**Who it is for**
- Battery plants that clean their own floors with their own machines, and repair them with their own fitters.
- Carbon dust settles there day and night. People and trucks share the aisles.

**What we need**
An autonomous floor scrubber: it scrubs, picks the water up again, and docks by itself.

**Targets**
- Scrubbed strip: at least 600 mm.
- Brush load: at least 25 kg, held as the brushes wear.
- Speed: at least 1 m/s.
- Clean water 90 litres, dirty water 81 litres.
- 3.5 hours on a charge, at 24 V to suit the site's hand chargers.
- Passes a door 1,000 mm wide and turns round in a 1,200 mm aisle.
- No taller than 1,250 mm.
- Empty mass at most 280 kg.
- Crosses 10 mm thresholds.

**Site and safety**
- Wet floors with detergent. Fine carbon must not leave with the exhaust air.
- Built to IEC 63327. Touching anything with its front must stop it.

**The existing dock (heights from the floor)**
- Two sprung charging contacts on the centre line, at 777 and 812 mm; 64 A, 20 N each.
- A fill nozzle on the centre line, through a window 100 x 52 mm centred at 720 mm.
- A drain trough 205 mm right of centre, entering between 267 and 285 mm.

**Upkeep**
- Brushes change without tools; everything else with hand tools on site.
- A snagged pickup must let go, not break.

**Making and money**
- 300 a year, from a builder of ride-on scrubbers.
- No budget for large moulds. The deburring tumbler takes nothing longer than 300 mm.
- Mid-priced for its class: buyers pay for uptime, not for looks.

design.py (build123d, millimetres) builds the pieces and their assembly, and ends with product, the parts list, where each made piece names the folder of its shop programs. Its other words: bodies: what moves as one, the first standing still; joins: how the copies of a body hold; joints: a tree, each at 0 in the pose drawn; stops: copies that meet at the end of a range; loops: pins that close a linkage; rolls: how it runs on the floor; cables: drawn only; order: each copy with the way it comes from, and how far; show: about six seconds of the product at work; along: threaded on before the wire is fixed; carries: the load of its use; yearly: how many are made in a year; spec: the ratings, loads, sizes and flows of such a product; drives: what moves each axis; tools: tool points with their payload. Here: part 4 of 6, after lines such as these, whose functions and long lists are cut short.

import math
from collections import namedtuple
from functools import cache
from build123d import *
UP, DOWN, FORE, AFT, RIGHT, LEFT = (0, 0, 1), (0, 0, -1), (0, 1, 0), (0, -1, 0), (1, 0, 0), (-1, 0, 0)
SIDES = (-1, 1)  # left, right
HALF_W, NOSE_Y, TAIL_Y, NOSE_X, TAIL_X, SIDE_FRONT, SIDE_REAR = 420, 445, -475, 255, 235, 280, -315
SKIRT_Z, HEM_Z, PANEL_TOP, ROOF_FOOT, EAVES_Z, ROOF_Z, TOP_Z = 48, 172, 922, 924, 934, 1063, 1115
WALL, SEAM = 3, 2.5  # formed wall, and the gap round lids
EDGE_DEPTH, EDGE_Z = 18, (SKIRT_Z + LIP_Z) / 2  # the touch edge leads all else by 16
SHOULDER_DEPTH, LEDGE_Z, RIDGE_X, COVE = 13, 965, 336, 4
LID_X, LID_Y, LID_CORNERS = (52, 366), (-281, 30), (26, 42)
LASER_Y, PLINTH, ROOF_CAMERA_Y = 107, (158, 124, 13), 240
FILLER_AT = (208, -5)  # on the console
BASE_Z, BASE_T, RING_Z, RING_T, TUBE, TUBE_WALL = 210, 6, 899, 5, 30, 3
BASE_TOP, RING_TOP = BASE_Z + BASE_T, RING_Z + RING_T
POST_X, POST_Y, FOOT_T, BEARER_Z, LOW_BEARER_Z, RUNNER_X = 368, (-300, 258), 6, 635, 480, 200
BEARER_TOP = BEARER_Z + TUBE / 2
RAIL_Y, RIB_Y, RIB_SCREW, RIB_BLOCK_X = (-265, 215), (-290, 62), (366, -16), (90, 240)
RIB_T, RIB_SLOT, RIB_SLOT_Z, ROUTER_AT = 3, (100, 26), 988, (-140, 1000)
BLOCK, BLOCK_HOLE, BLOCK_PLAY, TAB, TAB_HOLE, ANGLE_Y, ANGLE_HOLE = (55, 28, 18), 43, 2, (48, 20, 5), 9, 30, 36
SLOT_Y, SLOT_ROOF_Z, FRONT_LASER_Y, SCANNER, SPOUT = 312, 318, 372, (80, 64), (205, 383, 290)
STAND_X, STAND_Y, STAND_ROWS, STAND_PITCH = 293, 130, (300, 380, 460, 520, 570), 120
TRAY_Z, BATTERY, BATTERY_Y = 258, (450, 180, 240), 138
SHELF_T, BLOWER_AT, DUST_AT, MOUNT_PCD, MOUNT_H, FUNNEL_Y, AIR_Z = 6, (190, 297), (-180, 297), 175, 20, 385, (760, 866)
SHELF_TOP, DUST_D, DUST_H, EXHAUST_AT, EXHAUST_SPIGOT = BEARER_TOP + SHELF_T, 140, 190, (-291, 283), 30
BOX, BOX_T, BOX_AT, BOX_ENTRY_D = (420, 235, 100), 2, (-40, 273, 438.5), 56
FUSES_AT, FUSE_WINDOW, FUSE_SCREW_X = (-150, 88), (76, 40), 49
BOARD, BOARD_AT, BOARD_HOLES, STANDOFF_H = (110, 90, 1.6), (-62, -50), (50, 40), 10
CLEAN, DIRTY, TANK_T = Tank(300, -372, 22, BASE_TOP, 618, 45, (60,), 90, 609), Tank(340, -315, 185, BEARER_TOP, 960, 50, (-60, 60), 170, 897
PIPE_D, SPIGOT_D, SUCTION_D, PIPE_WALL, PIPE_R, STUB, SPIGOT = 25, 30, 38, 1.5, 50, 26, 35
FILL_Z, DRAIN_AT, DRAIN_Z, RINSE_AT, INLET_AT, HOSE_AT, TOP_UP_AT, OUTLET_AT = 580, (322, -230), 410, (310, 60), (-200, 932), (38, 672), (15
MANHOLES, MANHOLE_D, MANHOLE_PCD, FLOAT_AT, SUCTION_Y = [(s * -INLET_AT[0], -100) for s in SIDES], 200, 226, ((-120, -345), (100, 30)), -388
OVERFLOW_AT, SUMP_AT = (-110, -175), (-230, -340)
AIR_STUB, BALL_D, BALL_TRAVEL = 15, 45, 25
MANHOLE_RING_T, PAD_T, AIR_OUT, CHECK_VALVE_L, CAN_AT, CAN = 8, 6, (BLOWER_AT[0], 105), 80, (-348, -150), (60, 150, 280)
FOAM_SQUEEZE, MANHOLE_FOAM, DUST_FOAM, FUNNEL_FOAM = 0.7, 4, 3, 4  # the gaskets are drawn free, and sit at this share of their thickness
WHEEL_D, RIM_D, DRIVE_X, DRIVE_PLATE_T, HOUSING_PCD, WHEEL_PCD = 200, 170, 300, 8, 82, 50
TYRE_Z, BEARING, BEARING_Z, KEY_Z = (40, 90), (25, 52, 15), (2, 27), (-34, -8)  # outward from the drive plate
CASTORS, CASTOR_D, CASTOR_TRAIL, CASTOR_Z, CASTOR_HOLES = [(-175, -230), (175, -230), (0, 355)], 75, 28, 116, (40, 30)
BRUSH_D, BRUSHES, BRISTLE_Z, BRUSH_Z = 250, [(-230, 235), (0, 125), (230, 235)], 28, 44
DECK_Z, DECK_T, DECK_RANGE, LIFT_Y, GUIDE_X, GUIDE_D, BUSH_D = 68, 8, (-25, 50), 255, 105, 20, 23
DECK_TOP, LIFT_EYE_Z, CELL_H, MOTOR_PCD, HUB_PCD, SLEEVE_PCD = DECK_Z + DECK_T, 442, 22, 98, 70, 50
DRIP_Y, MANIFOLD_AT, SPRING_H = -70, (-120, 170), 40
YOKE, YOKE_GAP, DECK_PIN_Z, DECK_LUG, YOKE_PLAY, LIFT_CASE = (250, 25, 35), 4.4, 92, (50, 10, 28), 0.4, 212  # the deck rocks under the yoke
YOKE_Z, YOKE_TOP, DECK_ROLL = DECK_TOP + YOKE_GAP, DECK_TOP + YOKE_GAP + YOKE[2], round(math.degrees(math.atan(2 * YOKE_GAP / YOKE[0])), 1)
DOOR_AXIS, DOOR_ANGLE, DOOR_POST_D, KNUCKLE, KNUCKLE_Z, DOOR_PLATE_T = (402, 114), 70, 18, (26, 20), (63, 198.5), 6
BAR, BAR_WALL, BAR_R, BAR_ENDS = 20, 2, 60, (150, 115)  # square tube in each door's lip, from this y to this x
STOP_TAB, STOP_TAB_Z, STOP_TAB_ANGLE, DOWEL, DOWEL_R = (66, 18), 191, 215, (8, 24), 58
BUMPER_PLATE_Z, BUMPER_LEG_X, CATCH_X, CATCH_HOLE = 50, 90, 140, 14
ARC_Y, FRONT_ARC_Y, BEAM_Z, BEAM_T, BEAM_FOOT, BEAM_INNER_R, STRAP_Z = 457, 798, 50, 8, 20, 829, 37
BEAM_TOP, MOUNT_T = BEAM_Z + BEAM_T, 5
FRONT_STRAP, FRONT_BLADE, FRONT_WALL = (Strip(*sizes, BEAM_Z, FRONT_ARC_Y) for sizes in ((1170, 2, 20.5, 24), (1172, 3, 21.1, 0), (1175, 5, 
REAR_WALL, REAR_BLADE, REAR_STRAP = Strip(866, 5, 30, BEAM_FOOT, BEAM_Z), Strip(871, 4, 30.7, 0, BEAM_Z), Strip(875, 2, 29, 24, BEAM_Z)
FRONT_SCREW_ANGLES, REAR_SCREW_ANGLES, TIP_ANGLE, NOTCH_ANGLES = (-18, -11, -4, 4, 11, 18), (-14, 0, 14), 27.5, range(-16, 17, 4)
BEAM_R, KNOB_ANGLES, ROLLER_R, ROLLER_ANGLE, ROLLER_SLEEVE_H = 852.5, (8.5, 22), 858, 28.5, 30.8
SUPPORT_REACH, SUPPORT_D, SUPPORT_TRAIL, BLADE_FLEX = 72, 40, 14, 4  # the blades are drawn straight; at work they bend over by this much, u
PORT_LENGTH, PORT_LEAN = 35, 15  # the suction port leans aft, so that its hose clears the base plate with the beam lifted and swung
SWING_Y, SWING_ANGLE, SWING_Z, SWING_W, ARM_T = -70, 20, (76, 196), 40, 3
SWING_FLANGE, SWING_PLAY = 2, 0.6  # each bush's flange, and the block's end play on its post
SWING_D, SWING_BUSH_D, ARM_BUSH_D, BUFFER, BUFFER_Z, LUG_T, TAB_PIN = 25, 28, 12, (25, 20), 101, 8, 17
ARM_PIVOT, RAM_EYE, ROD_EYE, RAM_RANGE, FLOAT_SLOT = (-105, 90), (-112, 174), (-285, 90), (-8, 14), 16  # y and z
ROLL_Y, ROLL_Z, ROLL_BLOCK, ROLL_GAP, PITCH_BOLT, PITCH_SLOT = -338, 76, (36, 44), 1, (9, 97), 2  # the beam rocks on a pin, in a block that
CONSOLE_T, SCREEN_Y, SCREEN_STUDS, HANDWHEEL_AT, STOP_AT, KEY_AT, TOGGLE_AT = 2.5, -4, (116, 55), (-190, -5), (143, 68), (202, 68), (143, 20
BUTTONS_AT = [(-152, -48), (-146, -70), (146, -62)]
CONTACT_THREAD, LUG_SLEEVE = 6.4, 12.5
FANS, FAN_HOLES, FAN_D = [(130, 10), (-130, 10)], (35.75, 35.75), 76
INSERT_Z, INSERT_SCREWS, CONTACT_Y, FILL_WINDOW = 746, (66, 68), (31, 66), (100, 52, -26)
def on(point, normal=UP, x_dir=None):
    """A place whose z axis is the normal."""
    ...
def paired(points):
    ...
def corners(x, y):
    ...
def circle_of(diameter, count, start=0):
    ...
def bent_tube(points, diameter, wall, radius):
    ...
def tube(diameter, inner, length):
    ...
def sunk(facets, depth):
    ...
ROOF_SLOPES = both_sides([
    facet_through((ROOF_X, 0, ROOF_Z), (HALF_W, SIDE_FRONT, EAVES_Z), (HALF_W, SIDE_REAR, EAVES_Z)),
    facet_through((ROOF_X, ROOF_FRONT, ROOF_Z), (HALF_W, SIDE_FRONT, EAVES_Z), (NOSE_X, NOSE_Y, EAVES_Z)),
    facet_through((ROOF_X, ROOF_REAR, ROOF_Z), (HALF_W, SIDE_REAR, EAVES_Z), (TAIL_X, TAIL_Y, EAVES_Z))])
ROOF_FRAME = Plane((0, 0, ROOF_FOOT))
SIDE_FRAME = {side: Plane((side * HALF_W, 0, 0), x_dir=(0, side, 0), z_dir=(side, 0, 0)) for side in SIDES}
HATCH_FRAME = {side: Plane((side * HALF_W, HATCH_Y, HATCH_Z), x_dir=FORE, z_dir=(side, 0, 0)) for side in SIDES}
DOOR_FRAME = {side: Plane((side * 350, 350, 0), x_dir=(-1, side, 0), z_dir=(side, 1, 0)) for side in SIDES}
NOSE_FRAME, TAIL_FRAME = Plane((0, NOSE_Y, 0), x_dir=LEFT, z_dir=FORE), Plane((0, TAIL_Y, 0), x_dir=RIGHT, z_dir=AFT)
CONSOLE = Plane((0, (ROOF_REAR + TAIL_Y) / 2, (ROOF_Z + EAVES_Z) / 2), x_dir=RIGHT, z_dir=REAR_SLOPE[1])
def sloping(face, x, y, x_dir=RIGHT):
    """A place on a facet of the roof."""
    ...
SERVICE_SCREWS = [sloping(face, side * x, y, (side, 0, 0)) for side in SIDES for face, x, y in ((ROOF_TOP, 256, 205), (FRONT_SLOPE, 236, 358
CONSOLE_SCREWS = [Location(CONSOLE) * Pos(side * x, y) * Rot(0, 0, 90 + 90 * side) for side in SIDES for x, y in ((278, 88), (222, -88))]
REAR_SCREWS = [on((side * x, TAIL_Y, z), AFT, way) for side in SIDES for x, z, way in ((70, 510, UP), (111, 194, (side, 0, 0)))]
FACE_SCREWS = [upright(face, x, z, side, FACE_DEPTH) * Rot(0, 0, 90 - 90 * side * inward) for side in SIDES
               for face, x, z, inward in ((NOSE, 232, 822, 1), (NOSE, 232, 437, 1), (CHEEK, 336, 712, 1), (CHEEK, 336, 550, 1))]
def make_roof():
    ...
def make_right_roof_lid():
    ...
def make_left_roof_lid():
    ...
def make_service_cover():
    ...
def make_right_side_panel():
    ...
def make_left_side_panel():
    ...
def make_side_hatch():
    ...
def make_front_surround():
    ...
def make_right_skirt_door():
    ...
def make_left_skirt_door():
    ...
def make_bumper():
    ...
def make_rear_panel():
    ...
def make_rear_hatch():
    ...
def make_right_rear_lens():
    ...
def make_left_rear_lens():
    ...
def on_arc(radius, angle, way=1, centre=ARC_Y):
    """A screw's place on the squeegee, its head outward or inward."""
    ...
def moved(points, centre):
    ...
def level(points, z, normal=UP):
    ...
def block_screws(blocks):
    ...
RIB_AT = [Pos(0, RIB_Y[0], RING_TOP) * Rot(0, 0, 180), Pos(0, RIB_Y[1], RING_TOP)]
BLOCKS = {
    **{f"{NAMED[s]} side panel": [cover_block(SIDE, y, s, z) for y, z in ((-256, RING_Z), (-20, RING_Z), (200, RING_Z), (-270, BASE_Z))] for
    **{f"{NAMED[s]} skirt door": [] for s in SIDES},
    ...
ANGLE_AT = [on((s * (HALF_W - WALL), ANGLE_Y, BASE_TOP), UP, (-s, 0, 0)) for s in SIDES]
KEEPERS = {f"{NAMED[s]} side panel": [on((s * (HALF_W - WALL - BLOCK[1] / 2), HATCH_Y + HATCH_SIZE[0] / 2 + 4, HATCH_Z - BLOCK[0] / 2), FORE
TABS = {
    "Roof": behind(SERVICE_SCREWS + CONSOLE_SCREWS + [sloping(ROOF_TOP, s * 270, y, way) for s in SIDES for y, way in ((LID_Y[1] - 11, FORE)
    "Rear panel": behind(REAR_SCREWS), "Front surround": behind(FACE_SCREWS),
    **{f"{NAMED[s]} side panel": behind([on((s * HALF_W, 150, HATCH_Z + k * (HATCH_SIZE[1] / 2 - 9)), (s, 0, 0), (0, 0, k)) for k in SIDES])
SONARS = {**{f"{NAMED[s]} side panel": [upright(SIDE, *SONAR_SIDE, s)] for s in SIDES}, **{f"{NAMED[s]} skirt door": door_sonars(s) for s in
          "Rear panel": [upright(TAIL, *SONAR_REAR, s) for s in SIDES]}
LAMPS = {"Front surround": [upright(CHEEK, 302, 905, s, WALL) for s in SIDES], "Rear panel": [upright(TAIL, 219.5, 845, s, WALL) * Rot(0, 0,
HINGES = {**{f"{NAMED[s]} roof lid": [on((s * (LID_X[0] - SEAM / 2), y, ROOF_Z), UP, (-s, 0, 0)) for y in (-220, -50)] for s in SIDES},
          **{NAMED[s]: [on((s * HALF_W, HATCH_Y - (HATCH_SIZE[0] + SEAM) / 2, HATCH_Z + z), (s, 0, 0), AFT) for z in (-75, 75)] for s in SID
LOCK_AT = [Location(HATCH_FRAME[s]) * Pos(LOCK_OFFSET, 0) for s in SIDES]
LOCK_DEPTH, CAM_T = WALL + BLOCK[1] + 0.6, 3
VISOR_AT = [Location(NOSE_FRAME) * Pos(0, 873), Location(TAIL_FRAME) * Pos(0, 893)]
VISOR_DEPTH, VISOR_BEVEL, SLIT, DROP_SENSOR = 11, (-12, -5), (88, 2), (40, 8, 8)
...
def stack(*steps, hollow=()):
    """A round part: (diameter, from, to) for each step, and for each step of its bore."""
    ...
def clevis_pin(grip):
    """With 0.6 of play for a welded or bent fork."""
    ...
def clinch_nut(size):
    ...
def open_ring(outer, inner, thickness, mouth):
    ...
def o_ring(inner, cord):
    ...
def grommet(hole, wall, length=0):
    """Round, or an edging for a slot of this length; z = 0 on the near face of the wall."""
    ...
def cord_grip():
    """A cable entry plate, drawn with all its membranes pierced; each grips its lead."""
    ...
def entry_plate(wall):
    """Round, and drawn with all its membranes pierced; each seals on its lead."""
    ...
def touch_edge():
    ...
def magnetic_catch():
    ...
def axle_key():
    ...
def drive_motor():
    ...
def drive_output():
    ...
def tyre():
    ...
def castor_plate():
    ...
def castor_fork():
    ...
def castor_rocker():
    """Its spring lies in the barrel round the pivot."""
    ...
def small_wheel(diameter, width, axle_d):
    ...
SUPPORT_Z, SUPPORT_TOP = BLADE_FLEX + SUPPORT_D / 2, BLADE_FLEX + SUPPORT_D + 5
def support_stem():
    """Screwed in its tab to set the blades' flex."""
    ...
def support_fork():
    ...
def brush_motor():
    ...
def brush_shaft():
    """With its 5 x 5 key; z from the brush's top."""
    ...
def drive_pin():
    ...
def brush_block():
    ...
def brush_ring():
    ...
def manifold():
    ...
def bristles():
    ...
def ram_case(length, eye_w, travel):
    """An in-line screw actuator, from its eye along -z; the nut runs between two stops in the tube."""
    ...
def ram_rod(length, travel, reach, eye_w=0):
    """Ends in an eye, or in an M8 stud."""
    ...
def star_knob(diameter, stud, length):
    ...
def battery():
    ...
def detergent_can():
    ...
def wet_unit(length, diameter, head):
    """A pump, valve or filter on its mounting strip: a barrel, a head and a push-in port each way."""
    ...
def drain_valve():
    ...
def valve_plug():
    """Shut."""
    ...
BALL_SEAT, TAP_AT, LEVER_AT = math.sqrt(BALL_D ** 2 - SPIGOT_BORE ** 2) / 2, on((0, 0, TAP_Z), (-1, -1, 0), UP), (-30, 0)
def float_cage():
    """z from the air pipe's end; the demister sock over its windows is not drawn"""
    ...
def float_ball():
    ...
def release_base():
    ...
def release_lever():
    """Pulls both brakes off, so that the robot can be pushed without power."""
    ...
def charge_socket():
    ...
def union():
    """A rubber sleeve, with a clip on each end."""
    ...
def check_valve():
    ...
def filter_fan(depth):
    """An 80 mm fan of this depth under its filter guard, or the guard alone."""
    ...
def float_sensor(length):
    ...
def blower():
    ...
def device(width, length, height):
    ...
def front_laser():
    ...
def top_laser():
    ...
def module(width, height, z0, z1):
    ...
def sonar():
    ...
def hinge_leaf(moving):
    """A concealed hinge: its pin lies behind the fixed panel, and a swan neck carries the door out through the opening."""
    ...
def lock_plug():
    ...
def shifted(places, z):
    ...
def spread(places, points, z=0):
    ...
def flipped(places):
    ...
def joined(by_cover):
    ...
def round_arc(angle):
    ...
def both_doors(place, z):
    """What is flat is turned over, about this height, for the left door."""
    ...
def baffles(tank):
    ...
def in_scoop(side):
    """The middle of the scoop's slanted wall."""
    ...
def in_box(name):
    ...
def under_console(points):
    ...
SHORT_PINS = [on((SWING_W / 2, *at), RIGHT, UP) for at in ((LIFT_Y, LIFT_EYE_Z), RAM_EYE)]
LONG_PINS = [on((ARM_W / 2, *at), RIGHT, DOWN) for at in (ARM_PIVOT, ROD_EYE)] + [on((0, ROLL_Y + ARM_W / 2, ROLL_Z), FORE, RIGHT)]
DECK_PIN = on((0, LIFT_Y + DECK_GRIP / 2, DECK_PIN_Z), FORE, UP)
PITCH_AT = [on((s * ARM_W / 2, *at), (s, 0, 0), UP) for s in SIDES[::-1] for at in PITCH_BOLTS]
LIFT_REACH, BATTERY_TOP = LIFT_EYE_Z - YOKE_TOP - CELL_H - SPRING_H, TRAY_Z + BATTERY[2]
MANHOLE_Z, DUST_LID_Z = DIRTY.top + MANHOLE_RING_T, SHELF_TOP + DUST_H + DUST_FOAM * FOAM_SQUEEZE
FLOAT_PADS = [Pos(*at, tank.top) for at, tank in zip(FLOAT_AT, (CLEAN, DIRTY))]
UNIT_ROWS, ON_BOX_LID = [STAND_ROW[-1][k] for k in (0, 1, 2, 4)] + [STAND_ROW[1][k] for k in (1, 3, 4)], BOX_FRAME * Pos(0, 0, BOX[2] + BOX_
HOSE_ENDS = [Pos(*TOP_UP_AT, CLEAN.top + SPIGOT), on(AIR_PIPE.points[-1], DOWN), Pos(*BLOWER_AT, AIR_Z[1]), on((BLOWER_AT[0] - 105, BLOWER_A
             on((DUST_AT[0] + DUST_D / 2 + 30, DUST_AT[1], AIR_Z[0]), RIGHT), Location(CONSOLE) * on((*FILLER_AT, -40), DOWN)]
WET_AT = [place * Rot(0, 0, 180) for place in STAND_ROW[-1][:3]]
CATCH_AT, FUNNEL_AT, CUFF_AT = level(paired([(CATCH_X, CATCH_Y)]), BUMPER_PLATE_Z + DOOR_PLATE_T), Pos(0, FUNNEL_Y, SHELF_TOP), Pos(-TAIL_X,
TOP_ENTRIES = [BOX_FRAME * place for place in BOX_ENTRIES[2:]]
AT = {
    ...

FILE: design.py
    "Post washer": level(GUIDES, YOKE_Z, DOWN),
    "Post screw": level(GUIDES, YOKE_Z - 4, DOWN),
    "Brush motor": [Pos(x, y, DECK_TOP) * Rot(0, 0, 0 if x else -90) for x, y in BRUSHES],
    "Brush shaft": level(BRUSHES, BRUSH_Z),
    "Brush motor screw": spread(level(BRUSHES, DECK_TOP + 10), circle_of(MOTOR_PCD, 4, 45)),
    "Brush hub": level(BRUSHES, BRUSH_Z),
    "Magnet": spread(level(BRUSHES, BRUSH_Z), MAGNETS),
    "Drive pin": spread(level(BRUSHES, BRUSH_Z), DRIVE_PINS),
    "Hub washer": level(BRUSHES, BRUSH_Z - 12),
    "Hub screw": level(BRUSHES, BRUSH_Z - 12, DOWN),
    "Brush block": level(BRUSHES, 0),
    "Brush ring": level(BRUSHES, 0),
    "Bristles": level(BRUSHES, 0),
    "Manifold": [Pos(*MANIFOLD_AT, DECK_TOP)],
    "Manifold screw": level(MANIFOLD_SCREWS, DECK_TOP + 3),
    "Drip fitting": level(moved(BRUSHES, (0, DRIP_Y)), DECK_TOP),
    "Lift case": [LIFT_AT],
    "Lift rod": [LIFT_AT],
    "Load cell": [Pos(0, LIFT_Y, YOKE_TOP)],
    "Deck mount": [Pos(0, LIFT_Y, YOKE_TOP + CELL_H)],
    "Short pin": SHORT_PINS,
    "Long pin": LONG_PINS,
    "Pin clip": shifted(SHORT_PINS, -SWING_W - 1.6) + shifted(LONG_PINS, -ARM_W - 1.6) + shifted([DECK_PIN], -DECK_GRIP - 1.6),
    # Squeegee
    "Swing block": [Pos(0, SWING_Y)],
    "Swing bush": [on((0, SWING_Y, z), way) for z, way in zip(SWING_Z, (DOWN, UP))],
    "Swing washer": [on((0, SWING_Y, SWING_POST.outside[0][1]), DOWN)],
    "Swing screw": [on((0, SWING_Y, SWING_POST.outside[0][1] - 3), DOWN)],
    "Buffer": BUFFER_AT,
    "Squeegee arm": [Pos(0, 0, ARM_Z)],
    "Arm bush": [on((s * (ARM_W / 2 - ARM_T), *ARM_PIVOT), (s, 0, 0)) for s in SIDES],
    "Roll block": [Pos(0, ROLL_Y, ARM_Z + ROLL_GAP)],
    "Pitch washer": PITCH_AT,
    "Pitch screw": shifted(PITCH_AT[:2], 1.6),
    "Pitch nut": shifted(PITCH_AT[2:], 1.6),
    "Mount plate": [Pos(0, 0, BEAM_TOP)],
    "Roll lug": [on((0, ROLL_Y + s * ARM_W / 2, ROLL_Z), (0, -s, 0), (s, 0, 0)) for s in SIDES],
    "Ram case": [RAM_AT],
    "Ram rod": [RAM_AT],
    "Beam top": [Pos(0, 0, BEAM_Z)],
    "Front wall": [Pos()],
    "Rear wall": [Pos()],
    "Suction port": [ON_PORT],
    "Port cuff": [ON_PORT * Pos(0, 0, PORT_LENGTH - 25)],
    "Front blade": [Pos()],
    "Rear blade": [Pos()],
    "Front strap": [Pos()],
    "Rear strap": [Pos()],
    "Front strap screw": [on_arc(FRONT_STRAP.radius, angle, -1, FRONT_ARC_Y) for angle in FRONT_SCREW_ANGLES],
    "Rear strap screw": [on_arc(REAR_STRAP.radius + REAR_STRAP.thickness, angle) for angle in REAR_SCREW_ANGLES],
    "Tip block": [round_arc(s * TIP_ANGLE) for s in SIDES],
    "Tip screw": [on_arc(REAR_STRAP.radius + REAR_STRAP.thickness + 9, s * TIP_ANGLE) for s in SIDES],
    "Tab pin": level(moved(KNOBS[2:], (0, TAB_PIN)), ARM_Z - 12),
    "Support tab": level(KNOBS[2:], BEAM_TOP),
    "Support stem": level(SUPPORTS, 0),
    "Support fork": level(SUPPORTS, 0),
    "Support wheel": [on((x, y - SUPPORT_TRAIL, SUPPORT_Z), RIGHT) for x, y in SUPPORTS],
    "Support nut": level(SUPPORTS, ARM_Z),
    "Knob washer": level(KNOBS, ARM_Z),
    "Squeegee knob": level(KNOBS, ARM_Z + 1.6),
    "Roller sleeve": level(ROLLERS, BEAM_TOP),
    "Guard roller": level(ROLLERS, BEAM_TOP + ROLLER_SLEEVE_H - 22.3),
    "Roller washer": level(ROLLERS, BEAM_TOP + ROLLER_SLEEVE_H),
    "Roller screw": level(ROLLERS, BEAM_TOP + ROLLER_SLEEVE_H + 1.6),
    # Clean tank, battery and laser slot
    "Clean tank floor": [Pos(0, 0, CLEAN.floor)],
    "Clean tank wrap": [Pos(0, 0, CLEAN.floor + TANK_T)],
    "Clean tank front": [on((0, CLEAN.front, CLEAN.floor + TANK_T), AFT, RIGHT)],
    "Clean tank baffle": baffles(CLEAN),
    "Clean tank top": [Pos(0, 0, CLEAN.top - TANK_T)],
    "Outlet nipple": [on((TANK_T - CLEAN.x, *OUTLET_AT), LEFT)],
    "Outlet coupling": [on((-CLEAN.x - 11, *OUTLET_AT), LEFT)],
    "Pipe stub": [on((0, CLEAN.front, FILL_Z), FORE), on((*DRAIN_AT, DIRTY.floor), DOWN), on((*SUMP_AT, CLEAN.floor), DOWN)],
    "Stop end": [on((*SUMP_AT, CLEAN.floor - STUB), DOWN)],
    "Overflow pipe": [Pos(*OVERFLOW_AT, BASE_Z - 10)],
    "Hose spigot": [Pos(*TOP_UP_AT, CLEAN.top), on((HOSE_AT[0], DIRTY.rear, HOSE_AT[1]), AFT), on((DUST_AT[0] + DUST_D / 2 + 30, DUST_AT[1], AIR_Z[0]), LEFT)],
    "Hose end": shifted(HOSE_ENDS, -20),
    "Suction cuff": shifted([on(SUCTION_ELBOW.points[-1], DOWN)], -25),
    "Float pad": FLOAT_PADS,
    "Clean float": shifted(FLOAT_PADS[:1], PAD_T),
    "Recovery float": shifted(FLOAT_PADS[1:], PAD_T),
    "Float screw": spread(FLOAT_PADS, FLOAT_SCREWS, PAD_T + 3),
    "Tank screw": level(TANK_SCREWS[CLEAN], CLEAN.floor + TANK_T),
    "Bearer screw": level(TANK_SCREWS[DIRTY], DIRTY.floor + TANK_T),
    "Battery tray": [Pos(0, 0, BASE_TOP)],
    "Tray screw": level(TRAY_SCREWS, BASE_TOP + 3),
    "Tray nut": level(BATTERY_SCREWS, TRAY_Z - 3, DOWN),
    "Battery": [Pos(0, BATTERY_Y, TRAY_Z)],

    "Main fuse": level(moved(TERMINALS[:1], (0, BATTERY_Y)), BATTERY_TOP + 14),
    "Charge fuse": level(moved(TERMINALS[1:2], (0, BATTERY_Y)), BATTERY_TOP + 14),
    "Battery screw": level(BATTERY_SCREWS, TRAY_Z + 3),
    "Detergent can": [Pos(*CAN_AT, BASE_TOP)],
    "Can holder": [Pos(*CAN_AT, BASE_TOP)],
    "Can screw": level(moved(HOLDER_SCREWS, CAN_AT), BASE_TOP + 2),
    "Front laser": [Pos(0, FRONT_LASER_Y, BASE_TOP)],
    "Slot wall": [Pos(0, 0, BASE_TOP)],
    "Slot floor": [Pos(0, 0, BASE_TOP)],
    "Slot floor screw": [on((x, SLOT_Y + 2, z), FORE) for x, z in SLOT_FLOOR_SCREWS],
    "Slot nut": [on((x, SLOT_Y - 3, z), AFT) for x, z in SLOT_FLOOR_SCREWS],
    "Slot screw": level(FRONT_LASER_SCREWS + SLOT_SCREWS, BASE_TOP + 3),
    # Welded upper frame
    "Foot": FOOT_AT,
    "Post": level(POSTS, BASE_TOP + FOOT_T),
    "Front bearer": [on((-SPAN / 2, POST_Y[1], BEARER_Z), RIGHT, FORE)],
    "Rear bearer": [on((-SPAN / 2, POST_Y[0], BEARER_Z), RIGHT, FORE)],
    "Low bearer": [on((-SPAN / 2, POST_Y[1], LOW_BEARER_Z), RIGHT, DOWN)],
    "Runner": [on((s * RUNNER_X, POST_Y[0] + TUBE / 2, BEARER_Z), FORE, LEFT) for s in SIDES],
    "Top ring": [Pos(0, 0, RING_Z)],
    "Lift lug": [on((s * (SWING_W / 2 - 3) - 3, LIFT_Y, LIFT_EYE_Z), RIGHT, FORE) for s in SIDES],
    "Foot screw": spread(FOOT_AT, FOOT_HOLES, FOOT_T),
    "Rivet nut": level(TANK_SCREWS[DIRTY] + SHELF_SCREWS, BEARER_TOP) + spread([BOX_FRAME], BOX_BOLTS),
    # Recovery tank and plumbing
    "Recovery tank floor": [Pos(0, 0, DIRTY.floor)],
    "Recovery tank wrap": [Pos(0, 0, DIRTY.floor + TANK_T)],
    "Recovery tank front": [on((0, DIRTY.front, DIRTY.floor + TANK_T), AFT, RIGHT)],
    "Recovery tank baffle": baffles(DIRTY),
    "Recovery tank top": [Pos(0, 0, DIRTY.top - TANK_T)],
    "Rinse pipe": [Pos()],
    "Suction elbow": [Pos()],
    "Air pipe": [Pos()],
    "Manhole ring": level(MANHOLES, DIRTY.top),
    "Rinse coupling": [Pos(*RINSE_PIPE.points[0])],
    "Debris basket": level(MANHOLES[:1], DIRTY.top),
    "Float cage": [Pos(*AIR_PIPE.points[0])],
    "Float ball": [Pos(*AIR_PIPE.points[0]) * Pos(0, 0, -3 - BALL_SEAT - BALL_TRAVEL)],
    "Manhole gasket": level(MANHOLES, MANHOLE_Z),
    "Manhole lid": level(MANHOLES, MANHOLE_Z + MANHOLE_FOAM * FOAM_SQUEEZE),
    "Manhole knob": spread(level(MANHOLES, MANHOLE_Z + MANHOLE_FOAM * FOAM_SQUEEZE + 8), MANHOLE_KNOBS),
    "Side stand": STAND_AT,
    "Stand screw": spread(STAND_AT, STAND_FOOT, 3),
    "Solution valve": [WET_AT[0]],
    "Solution pump": [WET_AT[1]],
    "Solution filter": [WET_AT[2]],
    "Dosing pump": [STAND_ROW[-1][4]],
    "Drain valve": [STAND_ROW[1][1]],
    "Valve plug": [on((DRAIN_AT[0], STAND_Y, DRAIN_Z), UP, FORE)],
    "Charge socket": [STAND_ROW[1][3]],
    "Release base": [STAND_ROW[1][4]],
    "Release lever": [STAND_ROW[1][4] * Pos(*LEVER_AT)],
    "Unit screw": spread(UNIT_ROWS, paired([(STAND_PITCH / 2, 0)]), 3),
    "Stand nut": flipped(spread(UNIT_ROWS, paired([(STAND_PITCH / 2, 0)]), -3)),
    "Union": [on((*DRAIN_AT, DIRTY.floor - STUB - 0.5), DOWN, FORE)],
    "Check valve": [on((0, CLEAN.front + STUB - SOCKET_DEPTH, FILL_Z), FORE)],
    "Fill pipe": [Pos()],
    "Drain pipe": [Pos()],
    "Drain spout": [Pos()],
    # Shelf: blower and dust module
    "Shelf": [Pos(0, 0, BEARER_TOP)],
    "Shelf screw": level(SHELF_SCREWS, SHELF_TOP),
    "Funnel": [FUNNEL_AT],
    "Funnel ring": [FUNNEL_AT * Pos(0, 0, O_RING_Z)],
    "Funnel gasket": [FUNNEL_AT * FUNNEL_MOUTH_AT],
    "Blower mount": level(moved(BLOWER_FEET, BLOWER_AT), SHELF_TOP),
    "Blower": [Pos(*BLOWER_AT, SHELF_TOP + MOUNT_H)],
    "Blower screw": level(moved(BLOWER_FEET, BLOWER_AT), SHELF_TOP + MOUNT_H + 3),
    "Dust floor": [Pos(*DUST_AT, SHELF_TOP)],
    "Dust collar": [Pos(*DUST_AT, SHELF_TOP + DUST_SHELL[1])],
    "Dust shell": [Pos(*DUST_AT, SHELF_TOP + DUST_SHELL[1])],
    "Dust flange": [Pos(*DUST_AT, SHELF_TOP + DUST_SHELL[2])],
    "Dust cartridge": [Pos(*DUST_AT, SHELF_TOP + DUST_SHELL[1])],
    "Dust gasket": [Pos(*DUST_AT, SHELF_TOP + DUST_H)],
    "Dust lid": [Pos(*DUST_AT, DUST_LID_Z)],
    "Dust lid screw": level(moved(DUST_LUGS, DUST_AT), DUST_LID_Z + 3),
    "Dust foot screw": level(moved(DUST_FEET, DUST_AT), SHELF_TOP + DUST_SHELL[1]),
    "Exhaust spigot": [Pos(*DUST_AT, SHELF_TOP - EXHAUST_SPIGOT), Pos(*EXHAUST_AT, BASE_Z)],
    "Exhaust hose": [Pos()],
    "Exhaust clamp": [on(EXHAUST_HOSE.points[k], way) * Pos(0, 0, 4) for k, way in ((0, DOWN), (-1, UP))],
    "Funnel screw": level(FUNNEL_SCREWS, SHELF_TOP + 4),
    # Electronics
    "Electronics box": [BOX_FRAME],
    "Box screw": spread([BOX_FRAME], BOX_BOLTS, BOX_T),
    "Grommet": [BOX_FRAME * place for place in BOX_ENTRIES],
    "Shelf grommet": [Pos(0, 0, SHELF_TOP - place.position.Z) * place for place in TOP_ENTRIES],
    "Hose grommet": [STAND_AT[0] * on((0, *HOSE_HOLE), RIGHT)],
    "Lead grommet": [on((x, SLOT_Y, z), FORE) for x, z in LASER_LEADS],
    "Cord grip": [Pos(*at, BASE_TOP) * Rot(0, 0, 90) for at in CABLE_SLOTS],
    "Hose edging": [Pos(*SUCTION_AT, BASE_TOP)],
    "Wheel drive": in_box("Wheel drive"),
    "Brush drive": in_box("Brush drive"),
    "Contactor": in_box("Contactor"),
    "Fuse block": in_box("Fuse block"),
    "Computer": in_box("Computer"),
    "Router": [ROUTER_PLACE],
    "DC converter": in_box("DC converter"),
    "Safety relay": in_box("Safety relay"),
    "Device screw": spread([BOX_FRAME], DEVICE_HOLES, BOX_T + 2),
    "Standoff": spread([BOX_FRAME], STANDOFFS),
    "IO board": [BOX_FRAME * Pos(*BOARD_AT, STANDOFF_H)],
    "Board screw": spread([BOX_FRAME], STANDOFFS, STANDOFF_H + BOARD[2]),
    "Box lid": [BOX_FRAME * Pos(0, 0, BOX[2])],
    "Box lid screw": spread([ON_BOX_LID], BOX_LID_SCREWS),
    "Box nut": flipped(spread([BOX_FRAME], DEVICE_HOLES) + spread([BOX_FRAME], BOX_LID_SCREWS, BOX[2] - BOX_T)),
    "Fan nut": flipped(spread([BOX_FRAME], FAN_SCREWS + FUSE_SCREWS, BOX[2])),
    "Box fan": spread([ON_BOX_LID], FANS[:1]),
    "Box vent": spread([ON_BOX_LID], FANS[1:]),
    "Fan screw": spread([ON_BOX_LID], FAN_SCREWS[:4], 31.5),
    "Vent screw": spread([ON_BOX_LID], FAN_SCREWS[4:], 6.5),
    "Fuse cover": spread([ON_BOX_LID], [FUSES_AT]),
    "Fuse cover screw": spread([ON_BOX_LID], FUSE_SCREWS, 3),
    # Under the roof
    "Roof rib": RIB_AT,
    "Clinch nut": flipped(spread(BLOCKS["Roof"], [(BLOCK_HOLE, 0)], -RIB_T)) + [on((x, RIB_Y[1] - RIB_T, z), AFT) for x, z in BRACKET_SCREWS],
    "Router nut": flipped(shifted(ROUTER_SCREWS, -RIB_T)),
    "Router screw": shifted(ROUTER_SCREWS, 2),
    "Rib screw": spread(RIB_AT, paired([RIB_SCREW]), RIB_T),
    "Rib edging": [rib * on((0, 0, RIB_SLOT_Z - RING_TOP), FORE, RIGHT) for rib in RIB_AT],
    "Laser bracket": [Pos(0, RIB_Y[1], LASER_Z)],
    "Bracket screw": [on((x, RIB_Y[1] + 3, z), FORE) for x, z in BRACKET_SCREWS],
    "Top laser": [Pos(0, LASER_Y, LASER_Z)],
    "Laser screw": level(moved(LASER_SCREWS, (0, LASER_Y)), LASER_Z - 3, DOWN),
    "Laser cap": [Pos(0, LASER_Y, TOP_Z - 12)],
    "Camera pod": [POD_AT],
    "Depth camera": [POD_AT],
    "Camera window": [POD_AT * Pos(0, 0, 9)],
    "Pod screw": level(POD_SCREWS, RING_TOP + 5),
    # Covers
    "Roof": [Location(ROOF_FRAME)],
    "Left roof lid": [Location(ROOF_FRAME)],
    "Right roof lid": [Location(ROOF_FRAME)],
    "Service cover": [Location(ROOF_FRAME)],
    "Left side panel": [Location(SIDE_FRAME[-1])],
    "Right side panel": [Location(SIDE_FRAME[1])],
    "Side hatch": [Location(HATCH_FRAME[s]) for s in SIDES],
    "Front surround": [Location(NOSE_FRAME)],
    "Bumper": [Location(NOSE_FRAME)],
    "Left skirt door": [Location(DOOR_FRAME[-1])],
    "Right skirt door": [Location(DOOR_FRAME[1])],
    "Door knuckle": level(DOOR_POSTS, KNUCKLE_Z[0]),
    "Door arm": both_doors(Pos(*DOOR_AXIS, EDGE_Z + BAR / 2), EDGE_Z + (BAR + DOOR_PLATE_T) / 2),
    "Stop tab": both_doors(Pos(*DOOR_AXIS, STOP_TAB_Z) * Rot(0, 0, STOP_TAB_ANGLE), STOP_TAB_Z + DOOR_PLATE_T / 2),
    "Door bar": both_doors(Pos(), EDGE_Z),
    "Door bush": [on((*post, z), way) for post in DOOR_POSTS for z, way in zip(KNUCKLE_Z, (DOWN, UP))],
    "Door washer": level(DOOR_POSTS, DOOR_POST.outside[0][1], DOWN),
    "Door screw": level(DOOR_POSTS, DOOR_POST.outside[0][1] - 2, DOWN),
    "Door catch": CATCH_AT,
    "Catch screw": spread(CATCH_AT, paired([(CATCH_HOLE, 0)]), 3),
    "Rear panel": [Location(TAIL_FRAME)],
    "Rear hatch": [Location(TAIL_FRAME)],
    "Left rear lens": [Location(TAIL_FRAME)],
    "Right rear lens": [Location(TAIL_FRAME)],
    "Front lens": [on((s * NOSE_X, NOSE_Y, 0), (-1, -s, 0), (s, -1, 0)) * Pos(0, 0, -3 * (s > 0)) for s in SIDES],
    "Cover block": joined(BLOCKS) + joined(KEEPERS),
    "Block screw": block_screws(joined(BLOCKS)),
    "Panel angle": ANGLE_AT,
    "Angle screw": spread(ANGLE_AT, [(ANGLE_HOLE, 0)], 2),
    "Screw tab": joined(TABS),
    "Cover screw": SERVICE_SCREWS + REAR_SCREWS,
    "Panel screw": shifted(CONSOLE_SCREWS, CONSOLE_T) + shifted(FACE_SCREWS, FACE_LIFT + 2),
    "Panel washer": FACE_SCREWS,
    "Fixed leaf": joined(HINGES),
    "Moving leaf": joined(HINGES),
    "Lid handle": [sloping(face, s * (LID_X[1] - 10), sum(LID_Y) / 2, (0, s, 0)) for s, face in zip(SIDES, sunk(ROOF_SLOPES, SHOULDER_DEPTH)[3::-3])],
    "Lock body": LOCK_AT,
    "Lock plug": LOCK_AT,
    "Lock nut": shifted(LOCK_AT, -WALL - 6),
    "Lock cam": shifted(LOCK_AT, -LOCK_DEPTH - CAM_T),
    "Cam washer": shifted(LOCK_AT, -LOCK_DEPTH - CAM_T - 0.8),
    "Cam screw": flipped(shifted(LOCK_AT, -LOCK_DEPTH - CAM_T - 0.8)),
    "Sonar": joined(SONARS),
    "Lamp": joined(LAMPS),
    "Front visor": VISOR_AT[:1],
    "Rear visor": VISOR_AT[1:],
    "Drop sensor": [place * seat for place, seat in zip(VISOR_AT, DROP_SEATS)],
    "Scoop window": [in_scoop(s) for s in SIDES],
    "Roof window": [Pos(0, ROOF_CAMERA_Y, ROOF_Z)],
    "Roof camera": [Pos(0, ROOF_CAMERA_Y, ROOF_Z)],
    "Touch edge": [Pos()],
    "Door edge": both_doors(Pos(), EDGE_Z),
    "Dark panel": [Pos()],
    "Dock insert": [INSERT_AT],
    "Insert screw": flipped(spread([INSERT_AT], corners(*INSERT_SCREWS), -2)),
    "Contact bar": spread([INSERT_AT], [(0, y) for y in CONTACT_Y], 7),
    "Contact screw": flipped(spread([INSERT_AT], paired([(16, y) for y in CONTACT_Y]))),
    "Lug sleeve": spread([INSERT_AT], [(0, y) for y in CONTACT_Y], 7 - LUG_SLEEVE),
    "Cable lug": spread([INSERT_AT], [(0, y) for y in CONTACT_Y], 7 - LUG_SLEEVE),
    "Lug screw": flipped(spread([INSERT_AT], [(0, y) for y in CONTACT_Y], 4.5 - LUG_SLEEVE)),
    "Fill flap": [INSERT_AT * Pos(0, FILL_WINDOW[2], -4)],
    # Console
    "Console": [Location(CONSOLE)],
    "Screen case": [ON_CONSOLE * Pos(0, SCREEN_Y)],
    "Screen glass": [ON_CONSOLE * Pos(0, SCREEN_Y, 1.5)],
    "Screen nut": under_console(moved(corners(*SCREEN_STUDS), (0, SCREEN_Y))),
    "Stop button": spread([ON_CONSOLE], [STOP_AT]),
    "Key switch": spread([ON_CONSOLE], [KEY_AT]),
    "Switch nut": under_console([STOP_AT, KEY_AT]) + spread([ON_CONSOLE], [HANDWHEEL_AT]),
    "Push button": spread([ON_CONSOLE], BUTTONS_AT),
    "Mode switch": spread([ON_CONSOLE], [TOGGLE_AT]),
    "Button nut": under_console([TOGGLE_AT, *BUTTONS_AT]),
    "Encoder": spread([ON_CONSOLE], [HANDWHEEL_AT]),
    "Encoder shaft": spread([ON_CONSOLE], [HANDWHEEL_AT]),
    "Handwheel": spread([ON_CONSOLE], [HANDWHEEL_AT]),
    "Handwheel screw": spread([ON_CONSOLE], [HANDWHEEL_AT], 25),
    "Wheel cap": spread([ON_CONSOLE], [HANDWHEEL_AT], 28),
    "Filler neck": [Location(CONSOLE) * Pos(*FILLER_AT)],
    "Filler cap": [Location(CONSOLE) * Pos(*FILLER_AT)],
    # Drain hose
    "Drain hose": [Pos()],
    "Hose clamp": [on((HOSE_AT[0], DIRTY.rear - 14, HOSE_AT[1]), AFT)],
    "Hose cuff": [CUFF_AT],
    "Tap plug": [CUFF_AT * TAP_AT],
    "Hose clip": [CUFF_AT * Pos(0, 0, CUFF_Z[0] + 15)],
}


def placed(name, piece):
    return [place * piece for place in AT[name]]


if __name__ == "__main__":
    assembly = Compound(children=[
        *placed("Base plate", make_base_plate()),  # Base plate
        *placed("Rail", make_rail()),  # Rail
        *placed("Drive plate", make_drive_plate()),  # Drive plate
        *placed("Castor post", make_castor_post()),  # Castor post
        *placed("Castor pad", make_castor_pad()),  # Castor pad
        *placed("Gusset", make_gusset()),  # Gusset
        *placed("Stop lug", make_stop_lug()),  # Stop lug
        *placed("Swing plate", make_swing_plate()),  # Swing plate
        *placed("Swing post", make_swing_post()),  # Swing post
        *placed("Bumper plate", make_bumper_plate()),  # Bumper plate
        *placed("Bumper leg", make_bumper_leg()),  # Bumper leg
        *placed("Door post", make_door_post()),  # Door post
        *placed("Dowel", stack((DOWEL[0], 0, DOWEL[1]))),  # Dowel
        *placed("Axle housing", make_axle_housing()),  # Axle housing
        *placed("Bearing outer ring", tube(BEARING[1], 34, BEARING[2])),  # Bearing outer ring
        *placed("Bearing inner ring", tube(33.6, BEARING[0], BEARING[2])),  # Bearing inner ring
        *placed("Outer spacer", make_outer_spacer()),  # Outer spacer
        *placed("Inner spacer", make_inner_spacer()),  # Inner spacer
        *placed("Shaft seal", tube(42, 30, 7)),  # Shaft seal
        *placed("Axle", make_axle()),  # Axle
        *placed("Circlip", open_ring(30, 23.9, 1.2, 6)),  # Circlip
        *placed("Axle key", axle_key()),  # Axle key
        *placed("Drive motor", drive_motor()),  # Drive motor
        *placed("Drive output", drive_output()),  # Drive output
        *placed("Housing screw", cap_screw(6, 30)),  # Housing screw
        *placed("Wheel rim", make_wheel_rim()),  # Wheel rim
        *placed("Tyre band", tube(RIM_D + 5, RIM_D - 0.08, TYRE_Z[1] - TYRE_Z[0])),  # Tyre band
        *placed("Tyre", tyre()),  # Tyre
        *placed("Tyre ring", make_tyre_ring()),  # Tyre ring
        *placed("Tyre screw", dome_screw(5, 12)),  # Tyre screw
        *placed("Wheel screw", cap_screw(8, 20)),  # Wheel screw
        *placed("Castor plate", castor_plate()),  # Castor plate
        *placed("Castor fork", castor_fork()),  # Castor fork
        *placed("Castor rocker", castor_rocker()),  # Castor rocker
        *placed("Castor wheel", small_wheel(CASTOR_D, 26, 8)),  # Castor wheel
        *placed("Castor screw", cap_screw(8, 12)),  # Castor screw
        *placed("Guide sleeve", make_guide_sleeve()),  # Guide sleeve
        *placed("Guide bush", stack((BUSH_D, -20, 0), (30, 0, 1.5), hollow=((GUIDE_D + 0.2, -20, 1.5),))),  # Guide bush
        *placed("Sleeve screw", cap_screw(5, 16)),  # Sleeve screw
        *placed("Deck plate", make_deck_plate()),  # Deck plate
        *placed("Deck lug", make_deck_lug()),  # Deck lug
        *placed("Deck screw", cap_screw(5, 20)),  # Deck screw
        *placed("Deck yoke", make_deck_yoke()),  # Deck yoke
        *placed("Deck pin", clevis_pin(DECK_GRIP)),  # Deck pin
        *placed("Guide post", make_guide_post()),  # Guide post
        *placed("Post washer", tube(21, 8.4, 4)),  # Post washer
        *placed("Post screw", cap_screw(8, 18)),  # Post screw
        *placed("Brush motor", brush_motor()),  # Brush motor
        *placed("Brush shaft", brush_shaft()),  # Brush shaft
        *placed("Brush motor screw", cap_screw(6, 18)),  # Brush motor screw
        *placed("Brush hub", make_brush_hub()),  # Brush hub
        *placed("Magnet", tube(20, 0, 5)),  # Magnet
        *placed("Drive pin", drive_pin()),  # Drive pin
        *placed("Hub washer", tube(25, 6.4, 2)),  # Hub washer
        *placed("Hub screw", cap_screw(6, 16)),  # Hub screw
        *placed("Brush block", brush_block()),  # Brush block
        *placed("Brush ring", brush_ring()),  # Brush ring
        *placed("Bristles", bristles()),  # Bristles
        *placed("Manifold", manifold()),  # Manifold
        *placed("Manifold screw", cap_screw(5, 10)),  # Manifold screw
        *placed("Drip fitting", stack((8, -DECK_T, 0), (12, 0, 18), hollow=((4, -DECK_T, 18),))),  # Drip fitting
        *placed("Lift case", ram_case(LIFT_CASE, 27, DECK_RANGE)),  # Lift case
        *placed("Lift rod", ram_rod(LIFT_CASE, DECK_RANGE, LIFT_REACH)),  # Lift rod
        *placed("Load cell", stack((8, -10, 0), (32, 0, CELL_H), hollow=((8, CELL_H - 12, CELL_H),))),  # Load cell
        *placed("Deck mount", stack((8, -10, 0), (30, 0, SPRING_H), hollow=((8, SPRING_H - 12, SPRING_H),))),  # Deck mount
        *placed("Short pin", clevis_pin(SWING_W)),  # Short pin
        *placed("Long pin", clevis_pin(ARM_W)),  # Long pin
        *placed("Pin clip", open_ring(16, 8, 1, 6.8)),  # Pin clip
        *placed("Swing block", make_swing_block()),  # Swing block
        *placed("Swing bush", stack((SWING_BUSH_D, -20, 0), (35, 0, SWING_FLANGE), hollow=((SWING_D + 0.03, -20, SWING_FLANGE),))),  # Swing bush
        *placed("Swing washer", tube(35, 8.4, 3)),  # Swing washer
        *placed("Swing screw", cap_screw(8, 16)),  # Swing screw
        *placed("Buffer", stack((BUFFER[0], -BUFFER[1], 0), (6, 0, LUG_T))),  # Buffer
        *placed("Squeegee arm", make_squeegee_arm()),  # Squeegee arm
        *placed("Arm bush", tube(ARM_BUSH_D, 10.06, ARM_T)),  # Arm bush
        *placed("Roll block", make_roll_block()),  # Roll block
        *placed("Pitch washer", tube(12, 6.4, 1.6)),  # Pitch washer
        *placed("Pitch screw", cap_screw(6, 60)),  # Pitch screw
        *placed("Pitch nut", nut(6, 10, 5.2)),  # Pitch nut
        *placed("Mount plate", make_mount_plate()),  # Mount plate
        *placed("Roll lug", make_roll_lug()),  # Roll lug
        *placed("Ram case", ram_case(150, 20, RAM_RANGE)),  # Ram case
        *placed("Ram rod", ram_rod(150, RAM_RANGE, RAM_WAY.length, 39)),  # Ram rod
        *placed("Beam top", make_beam_top()),  # Beam top
        *placed("Front wall", make_front_wall()),  # Front wall
        *placed("Rear wall", make_rear_wall()),  # Rear wall
        *placed("Suction port", make_suction_port()),  # Suction port
        *placed("Port cuff", tube(SUCTION_D + 8, SUCTION_D, 25)),  # Port cuff
        *placed("Front blade", make_front_blade()),  # Front blade
        *placed("Rear blade", make_rear_blade()),  # Rear blade
        *placed("Front strap", make_front_strap()),  # Front strap
        *placed("Rear strap", make_rear_strap()),  # Rear strap
        *placed("Front strap screw", dome_screw(5, 10)),  # Front strap screw
        *placed("Rear strap screw", dome_screw(5, 12)),  # Rear strap screw
        *placed("Tip block", make_tip_block()),  # Tip block
        *placed("Tip screw", cap_screw(5, 20)),  # Tip screw
        *placed("Tab pin", tube(5, 0, 12)),  # Tab pin
        *placed("Support tab", make_support_tab()),  # Support tab
        *placed("Support stem", support_stem()),  # Support stem
        *placed("Support fork", support_fork()),  # Support fork
        *placed("Support wheel", small_wheel(SUPPORT_D, 16, 6)),  # Support wheel
        *placed("Support nut", nut(8, 13, 6.8)),  # Support nut
        *placed("Knob washer", tube(16, 8.4, 1.6)),  # Knob washer
        *placed("Squeegee knob", star_knob(54, 8, 14)),  # Squeegee knob
        *placed("Roller sleeve", make_roller_sleeve()),  # Roller sleeve
        *placed("Guard roller", make_guard_roller()),  # Guard roller
        *placed("Roller washer", tube(16, 8.4, 1.6)),  # Roller washer
        *placed("Roller screw", dome_screw(8, 40)),  # Roller screw
        *placed("Clean tank floor", make_clean_tank_floor()),  # Clean tank floor
        *placed("Clean tank wrap", make_clean_tank_wrap()),  # Clean tank wrap
        *placed("Clean tank front", make_clean_tank_front()),  # Clean tank front

        *placed("Clean tank baffle", make_clean_tank_baffle()),  # Clean tank baffle
        *placed("Clean tank top", make_clean_tank_top()),  # Clean tank top
        *placed("Outlet nipple", make_outlet_nipple()),  # Outlet nipple
        *placed("Outlet coupling", stack((14, 0, 32), hollow=((8, 0, 14), (6, 14, 32)))),  # Outlet coupling
        *placed("Pipe stub", make_pipe_stub()),  # Pipe stub
        *placed("Stop end", stack((36, -SOCKET_DEPTH, 6), hollow=((PIPE_D, -SOCKET_DEPTH, 0),))),  # Stop end
        *placed("Overflow pipe", make_overflow_pipe()),  # Overflow pipe
        *placed("Hose spigot", make_hose_spigot()),  # Hose spigot
        *placed("Hose end", tube(SPIGOT_D + 8, SPIGOT_D, 20)),  # Hose end
        *placed("Suction cuff", tube(SUCTION_D + 8, SUCTION_D, 25)),  # Suction cuff
        *placed("Float pad", make_float_pad()),  # Float pad
        *placed("Clean float", float_sensor(370)),  # Clean float
        *placed("Recovery float", float_sensor(200)),  # Recovery float
        *placed("Float screw", cap_screw(4, 8)),  # Float screw
        *placed("Tank screw", cap_screw(6, 8)),  # Tank screw
        *placed("Bearer screw", hex_screw(6, 16, 10, 4)),  # Bearer screw
        *placed("Battery tray", make_battery_tray()),  # Battery tray
        *placed("Tray screw", cap_screw(6, 10)),  # Tray screw
        *placed("Tray nut", clinch_nut(6)),  # Tray nut
        *placed("Battery", battery()),  # Battery
        *placed("Main fuse", stack((8, -10, 0), (28, 0, 26))),  # Main fuse
        *placed("Charge fuse", stack((8, -10, 0), (28, 0, 26))),  # Charge fuse
        *placed("Battery screw", cap_screw(6, 10)),  # Battery screw
        *placed("Detergent can", detergent_can()),  # Detergent can
        *placed("Can holder", make_can_holder()),  # Can holder
        *placed("Can screw", cap_screw(5, 8)),  # Can screw
        *placed("Front laser", front_laser()),  # Front laser
        *placed("Slot wall", make_slot_wall()),  # Slot wall
        *placed("Slot floor", make_slot_floor()),  # Slot floor
        *placed("Slot floor screw", dome_screw(5, 8)),  # Slot floor screw
        *placed("Slot nut", clinch_nut(5)),  # Slot nut
        *placed("Slot screw", cap_screw(5, 10)),  # Slot screw
        *placed("Foot", make_foot()),  # Foot
        *placed("Post", make_post()),  # Post
        *placed("Front bearer", make_front_bearer()),  # Front bearer
        *placed("Rear bearer", make_rear_bearer()),  # Rear bearer
        *placed("Low bearer", make_low_bearer()),  # Low bearer
        *placed("Runner", make_runner()),  # Runner
        *placed("Top ring", make_top_ring()),  # Top ring
        *placed("Lift lug", make_lift_lug()),  # Lift lug
        *placed("Foot screw", cap_screw(6, 12)),  # Foot screw
        *placed("Rivet nut", stack((RIVET_NUT_D, -15, 0), hollow=((6, -15, 0),))),  # Rivet nut
        *placed("Recovery tank floor", make_recovery_tank_floor()),  # Recovery tank floor
        *placed("Recovery tank wrap", make_recovery_tank_wrap()),  # Recovery tank wrap
        *placed("Recovery tank front", make_recovery_tank_front()),  # Recovery tank front
        *placed("Recovery tank baffle", make_recovery_tank_baffle()),  # Recovery tank baffle
        *placed("Recovery tank top", make_recovery_tank_top()),  # Recovery tank top
        *placed("Rinse pipe", make_rinse_pipe()),  # Rinse pipe
        *placed("Suction elbow", make_suction_elbow()),  # Suction elbow
        *placed("Air pipe", make_air_pipe()),  # Air pipe
        *placed("Manhole ring", make_manhole_ring()),  # Manhole ring
        *placed("Rinse coupling", stack((22, -32, 0), (19, 0, 14), hollow=((RINSE_PIPE.diameter, 0, 14),))),  # Rinse coupling
        *placed("Debris basket", make_debris_basket()),  # Debris basket
        *placed("Float cage", float_cage()),  # Float cage
        *placed("Float ball", float_ball()),  # Float ball
        *placed("Manhole gasket", make_manhole_gasket()),  # Manhole gasket
        *placed("Manhole lid", make_manhole_lid()),  # Manhole lid
        *placed("Manhole knob", star_knob(28, 5, 16)),  # Manhole knob
        *placed("Side stand", make_side_stand()),  # Side stand
        *placed("Stand screw", cap_screw(6, 10)),  # Stand screw
        *placed("Solution valve", wet_unit(84, 36, 24)),  # Solution valve
        *placed("Solution pump", wet_unit(104, 50, 44)),  # Solution pump
        *placed("Solution filter", wet_unit(90, 44, 30)),  # Solution filter
        *placed("Dosing pump", wet_unit(84, 36, 24)),  # Dosing pump
        *placed("Drain valve", drain_valve()),  # Drain valve
        *placed("Valve plug", valve_plug()),  # Valve plug
        *placed("Charge socket", charge_socket()),  # Charge socket
        *placed("Release base", release_base()),  # Release base
        *placed("Release lever", release_lever()),  # Release lever
        *placed("Unit screw", cap_screw(5, 8)),  # Unit screw
        *placed("Stand nut", clinch_nut(5)),  # Stand nut
        *placed("Union", union()),  # Union
        *placed("Check valve", check_valve()),  # Check valve
        *placed("Fill pipe", make_fill_pipe()),  # Fill pipe
        *placed("Drain pipe", make_drain_pipe()),  # Drain pipe
        *placed("Drain spout", make_drain_spout()),  # Drain spout
        *placed("Shelf", make_shelf()),  # Shelf
        *placed("Shelf screw", cap_screw(6, 20)),  # Shelf screw
        *placed("Funnel", make_funnel()),  # Funnel
        *placed("Funnel ring", o_ring(PIPE_D, O_RING)),  # Funnel ring
        *placed("Funnel gasket", make_funnel_gasket()),  # Funnel gasket
        *placed("Blower mount", stack((6, -6, 0), (20, 0, MOUNT_H), hollow=((6, MOUNT_H - 8, MOUNT_H),))),  # Blower mount
        *placed("Blower", blower()),  # Blower
        *placed("Blower screw", cap_screw(6, 10)),  # Blower screw
        *placed("Dust floor", make_dust_floor()),  # Dust floor
        *placed("Dust collar", make_dust_collar()),  # Dust collar
        *placed("Dust shell", make_dust_shell()),  # Dust shell
        *placed("Dust flange", make_dust_flange()),  # Dust flange
        *placed("Dust cartridge", tube(110, 48.4, DUST_LID_Z - SHELF_TOP - DUST_SHELL[1])),  # Dust cartridge
        *placed("Dust gasket", make_dust_gasket()),  # Dust gasket
        *placed("Dust lid", make_dust_lid()),  # Dust lid
        *placed("Dust lid screw", cap_screw(4, 10)),  # Dust lid screw
        *placed("Dust foot screw", cap_screw(5, 8)),  # Dust foot screw
        *placed("Exhaust spigot", make_exhaust_spigot()),  # Exhaust spigot
        *placed("Exhaust hose", bent_tube(*EXHAUST_HOSE)),  # Exhaust hose
        *placed("Exhaust clamp", tube(EXHAUST_HOSE.diameter + 1.6, EXHAUST_HOSE.diameter, 12)),  # Exhaust clamp
        *placed("Funnel screw", cap_screw(5, 10)),  # Funnel screw
        *placed("Electronics box", make_electronics_box()),  # Electronics box
        *placed("Box screw", cap_screw(6, 16)),  # Box screw
        *placed("Grommet", entry_plate(BOX_T)),  # Grommet
        *placed("Shelf grommet", entry_plate(SHELF_T)),  # Shelf grommet
        *placed("Hose grommet", grommet(26, 3)),  # Hose grommet
        *placed("Lead grommet", grommet(9, 3)),  # Lead grommet
        *placed("Cord grip", cord_grip()),  # Cord grip
        *placed("Hose edging", grommet(SUCTION_HOLE[1], BASE_T, SUCTION_HOLE[0])),  # Hose edging
        *placed("Wheel drive", device(*DEVICES["Wheel drive"].size)),  # Wheel drive
        *placed("Brush drive", device(*DEVICES["Brush drive"].size)),  # Brush drive
        *placed("Contactor", device(*DEVICES["Contactor"].size)),  # Contactor
        *placed("Fuse block", device(*DEVICES["Fuse block"].size)),  # Fuse block
        *placed("Computer", device(*DEVICES["Computer"].size)),  # Computer
        *placed("Router", device(*ROUTER)),  # Router
        *placed("DC converter", device(*DEVICES["DC converter"].size)),  # DC converter
        *placed("Safety relay", device(*DEVICES["Safety relay"].size)),  # Safety relay
        *placed("Device screw", dome_screw(4, 6)),  # Device screw
        *placed("Standoff", tube(4.2, 3, STANDOFF_H)),  # Standoff
        *placed("IO board", make_io_board()),  # IO board
        *placed("Board screw", dome_screw(3, 8, 5.6, 2.4)),  # Board screw
        *placed("Box lid", make_box_lid()),  # Box lid
        *placed("Box lid screw", dome_screw(4, 6)),  # Box lid screw
        *placed("Box nut", clinch_nut(4)),  # Box nut
        *placed("Fan nut", clinch_nut(4)),  # Fan nut
        *placed("Box fan", filter_fan(25)),  # Box fan
        *placed("Box vent", filter_fan(0)),  # Box vent
        *placed("Fan screw", dome_screw(4, 35)),  # Fan screw
        *placed("Vent screw", dome_screw(4, 10)),  # Vent screw
        *placed("Fuse cover", make_fuse_cover()),  # Fuse cover
        *placed("Fuse cover screw", dome_screw(4, 8)),  # Fuse cover screw
        *placed("Roof rib", make_roof_rib()),  # Roof rib
        *placed("Clinch nut", clinch_nut(5)),  # Clinch nut
        *placed("Router nut", clinch_nut(4)),  # Router nut
        *placed("Router screw", dome_screw(4, 8)),  # Router screw
        *placed("Rib screw", cap_screw(5, 8)),  # Rib screw
        *placed("Rib edging", grommet(RIB_SLOT[1], RIB_T, RIB_SLOT[0])),  # Rib edging
        *placed("Laser bracket", make_laser_bracket()),  # Laser bracket
        *placed("Bracket screw", cap_screw(5, 8)),  # Bracket screw
        *placed("Top laser", top_laser()),  # Top laser
        *placed("Laser screw", cap_screw(4, 10)),  # Laser screw
        *placed("Laser cap", make_laser_cap()),  # Laser cap
        *placed("Camera pod", make_camera_pod()),  # Camera pod
        *placed("Depth camera", module(90, 25, -21, 4)),  # Depth camera
        *placed("Camera window", make_camera_window()),  # Camera window
        *placed("Pod screw", cap_screw(5, 10)),  # Pod screw
        *placed("Roof", make_roof()),  # Roof
        *placed("Left roof lid", make_left_roof_lid()),  # Left roof lid
        *placed("Right roof lid", make_right_roof_lid()),  # Right roof lid
        *placed("Service cover", make_service_cover()),  # Service cover
        *placed("Left side panel", make_left_side_panel()),  # Left side panel
        *placed("Right side panel", make_right_side_panel()),  # Right side panel
        *placed("Side hatch", make_side_hatch()),  # Side hatch
        *placed("Front surround", make_front_surround()),  # Front surround
        *placed("Bumper", make_bumper()),  # Bumper
        *placed("Left skirt door", make_left_skirt_door()),  # Left skirt door
        *placed("Right skirt door", make_right_skirt_door()),  # Right skirt door
        *placed("Door knuckle", make_door_knuckle()),  # Door knuckle
        *placed("Door arm", make_door_arm()),  # Door arm
        *placed("Stop tab", make_stop_tab()),  # Stop tab
        *placed("Door bar", make_door_bar()),  # Door bar
        *placed("Door bush", stack((KNUCKLE[1], -16, 0), (KNUCKLE[0], 0, 1), hollow=((DOOR_POST_D + 0.06, -16, 1),))),  # Door bush
        *placed("Door washer", tube(24, 8.4, 2)),  # Door washer
        *placed("Door screw", cap_screw(8, 16)),  # Door screw
        *placed("Door catch", magnetic_catch()),  # Door catch
        *placed("Catch screw", dome_screw(4, 8)),  # Catch screw
        *placed("Rear panel", make_rear_panel()),  # Rear panel
        *placed("Rear hatch", make_rear_hatch()),  # Rear hatch
        *placed("Left rear lens", make_left_rear_lens()),  # Left rear lens
        *placed("Right rear lens", make_right_rear_lens()),  # Right rear lens
        *placed("Front lens", make_front_lens()),  # Front lens
        *placed("Cover block", make_cover_block()),  # Cover block
        *placed("Block screw", washer_screw(25)),  # Block screw
        *placed("Panel angle", make_panel_angle()),  # Panel angle
        *placed("Angle screw", washer_screw(10)),  # Angle screw
        *placed("Screw tab", make_screw_tab()),  # Screw tab
        *placed("Cover screw", dome_screw(5, 8)),  # Cover screw
        *placed("Panel screw", dome_screw(5, 12)),  # Panel screw
        *placed("Panel washer", tube(10, 5.3, FACE_LIFT)),  # Panel washer
        *placed("Fixed leaf", hinge_leaf(False)),  # Fixed leaf
        *placed("Moving leaf", hinge_leaf(True)),  # Moving leaf
        *placed("Lid handle", make_lid_handle()),  # Lid handle
        *placed("Lock body", stack((12, 0.2 - LOCK_DEPTH, 0), (16, 0, 2), hollow=((8.1, -LOCK_DEPTH, 2),))),  # Lock body
        *placed("Lock plug", lock_plug()),  # Lock plug
        *placed("Lock nut", nut(12, 18, 6)),  # Lock nut
        *placed("Lock cam", make_lock_cam()),  # Lock cam
        *placed("Cam washer", tube(9, 4.3, 0.8)),  # Cam washer
        *placed("Cam screw", dome_screw(4, 8)),  # Cam screw
        *placed("Sonar", sonar()),  # Sonar
        *placed("Lamp", module(100, 22, -7, 0)),  # Lamp
        *placed("Front visor", make_front_visor()),  # Front visor
        *placed("Rear visor", make_rear_visor()),  # Rear visor
        *placed("Drop sensor", module(*DROP_SENSOR[:2], -DROP_SENSOR[2], 0)),  # Drop sensor
        *placed("Scoop window", make_scoop_window()),  # Scoop window
        *placed("Roof window", make_roof_window()),  # Roof window
        *placed("Roof camera", stack((56, -28, -WALL), (36, -WALL, -0.5))),  # Roof camera
        *placed("Touch edge", touch_edge()),  # Touch edge
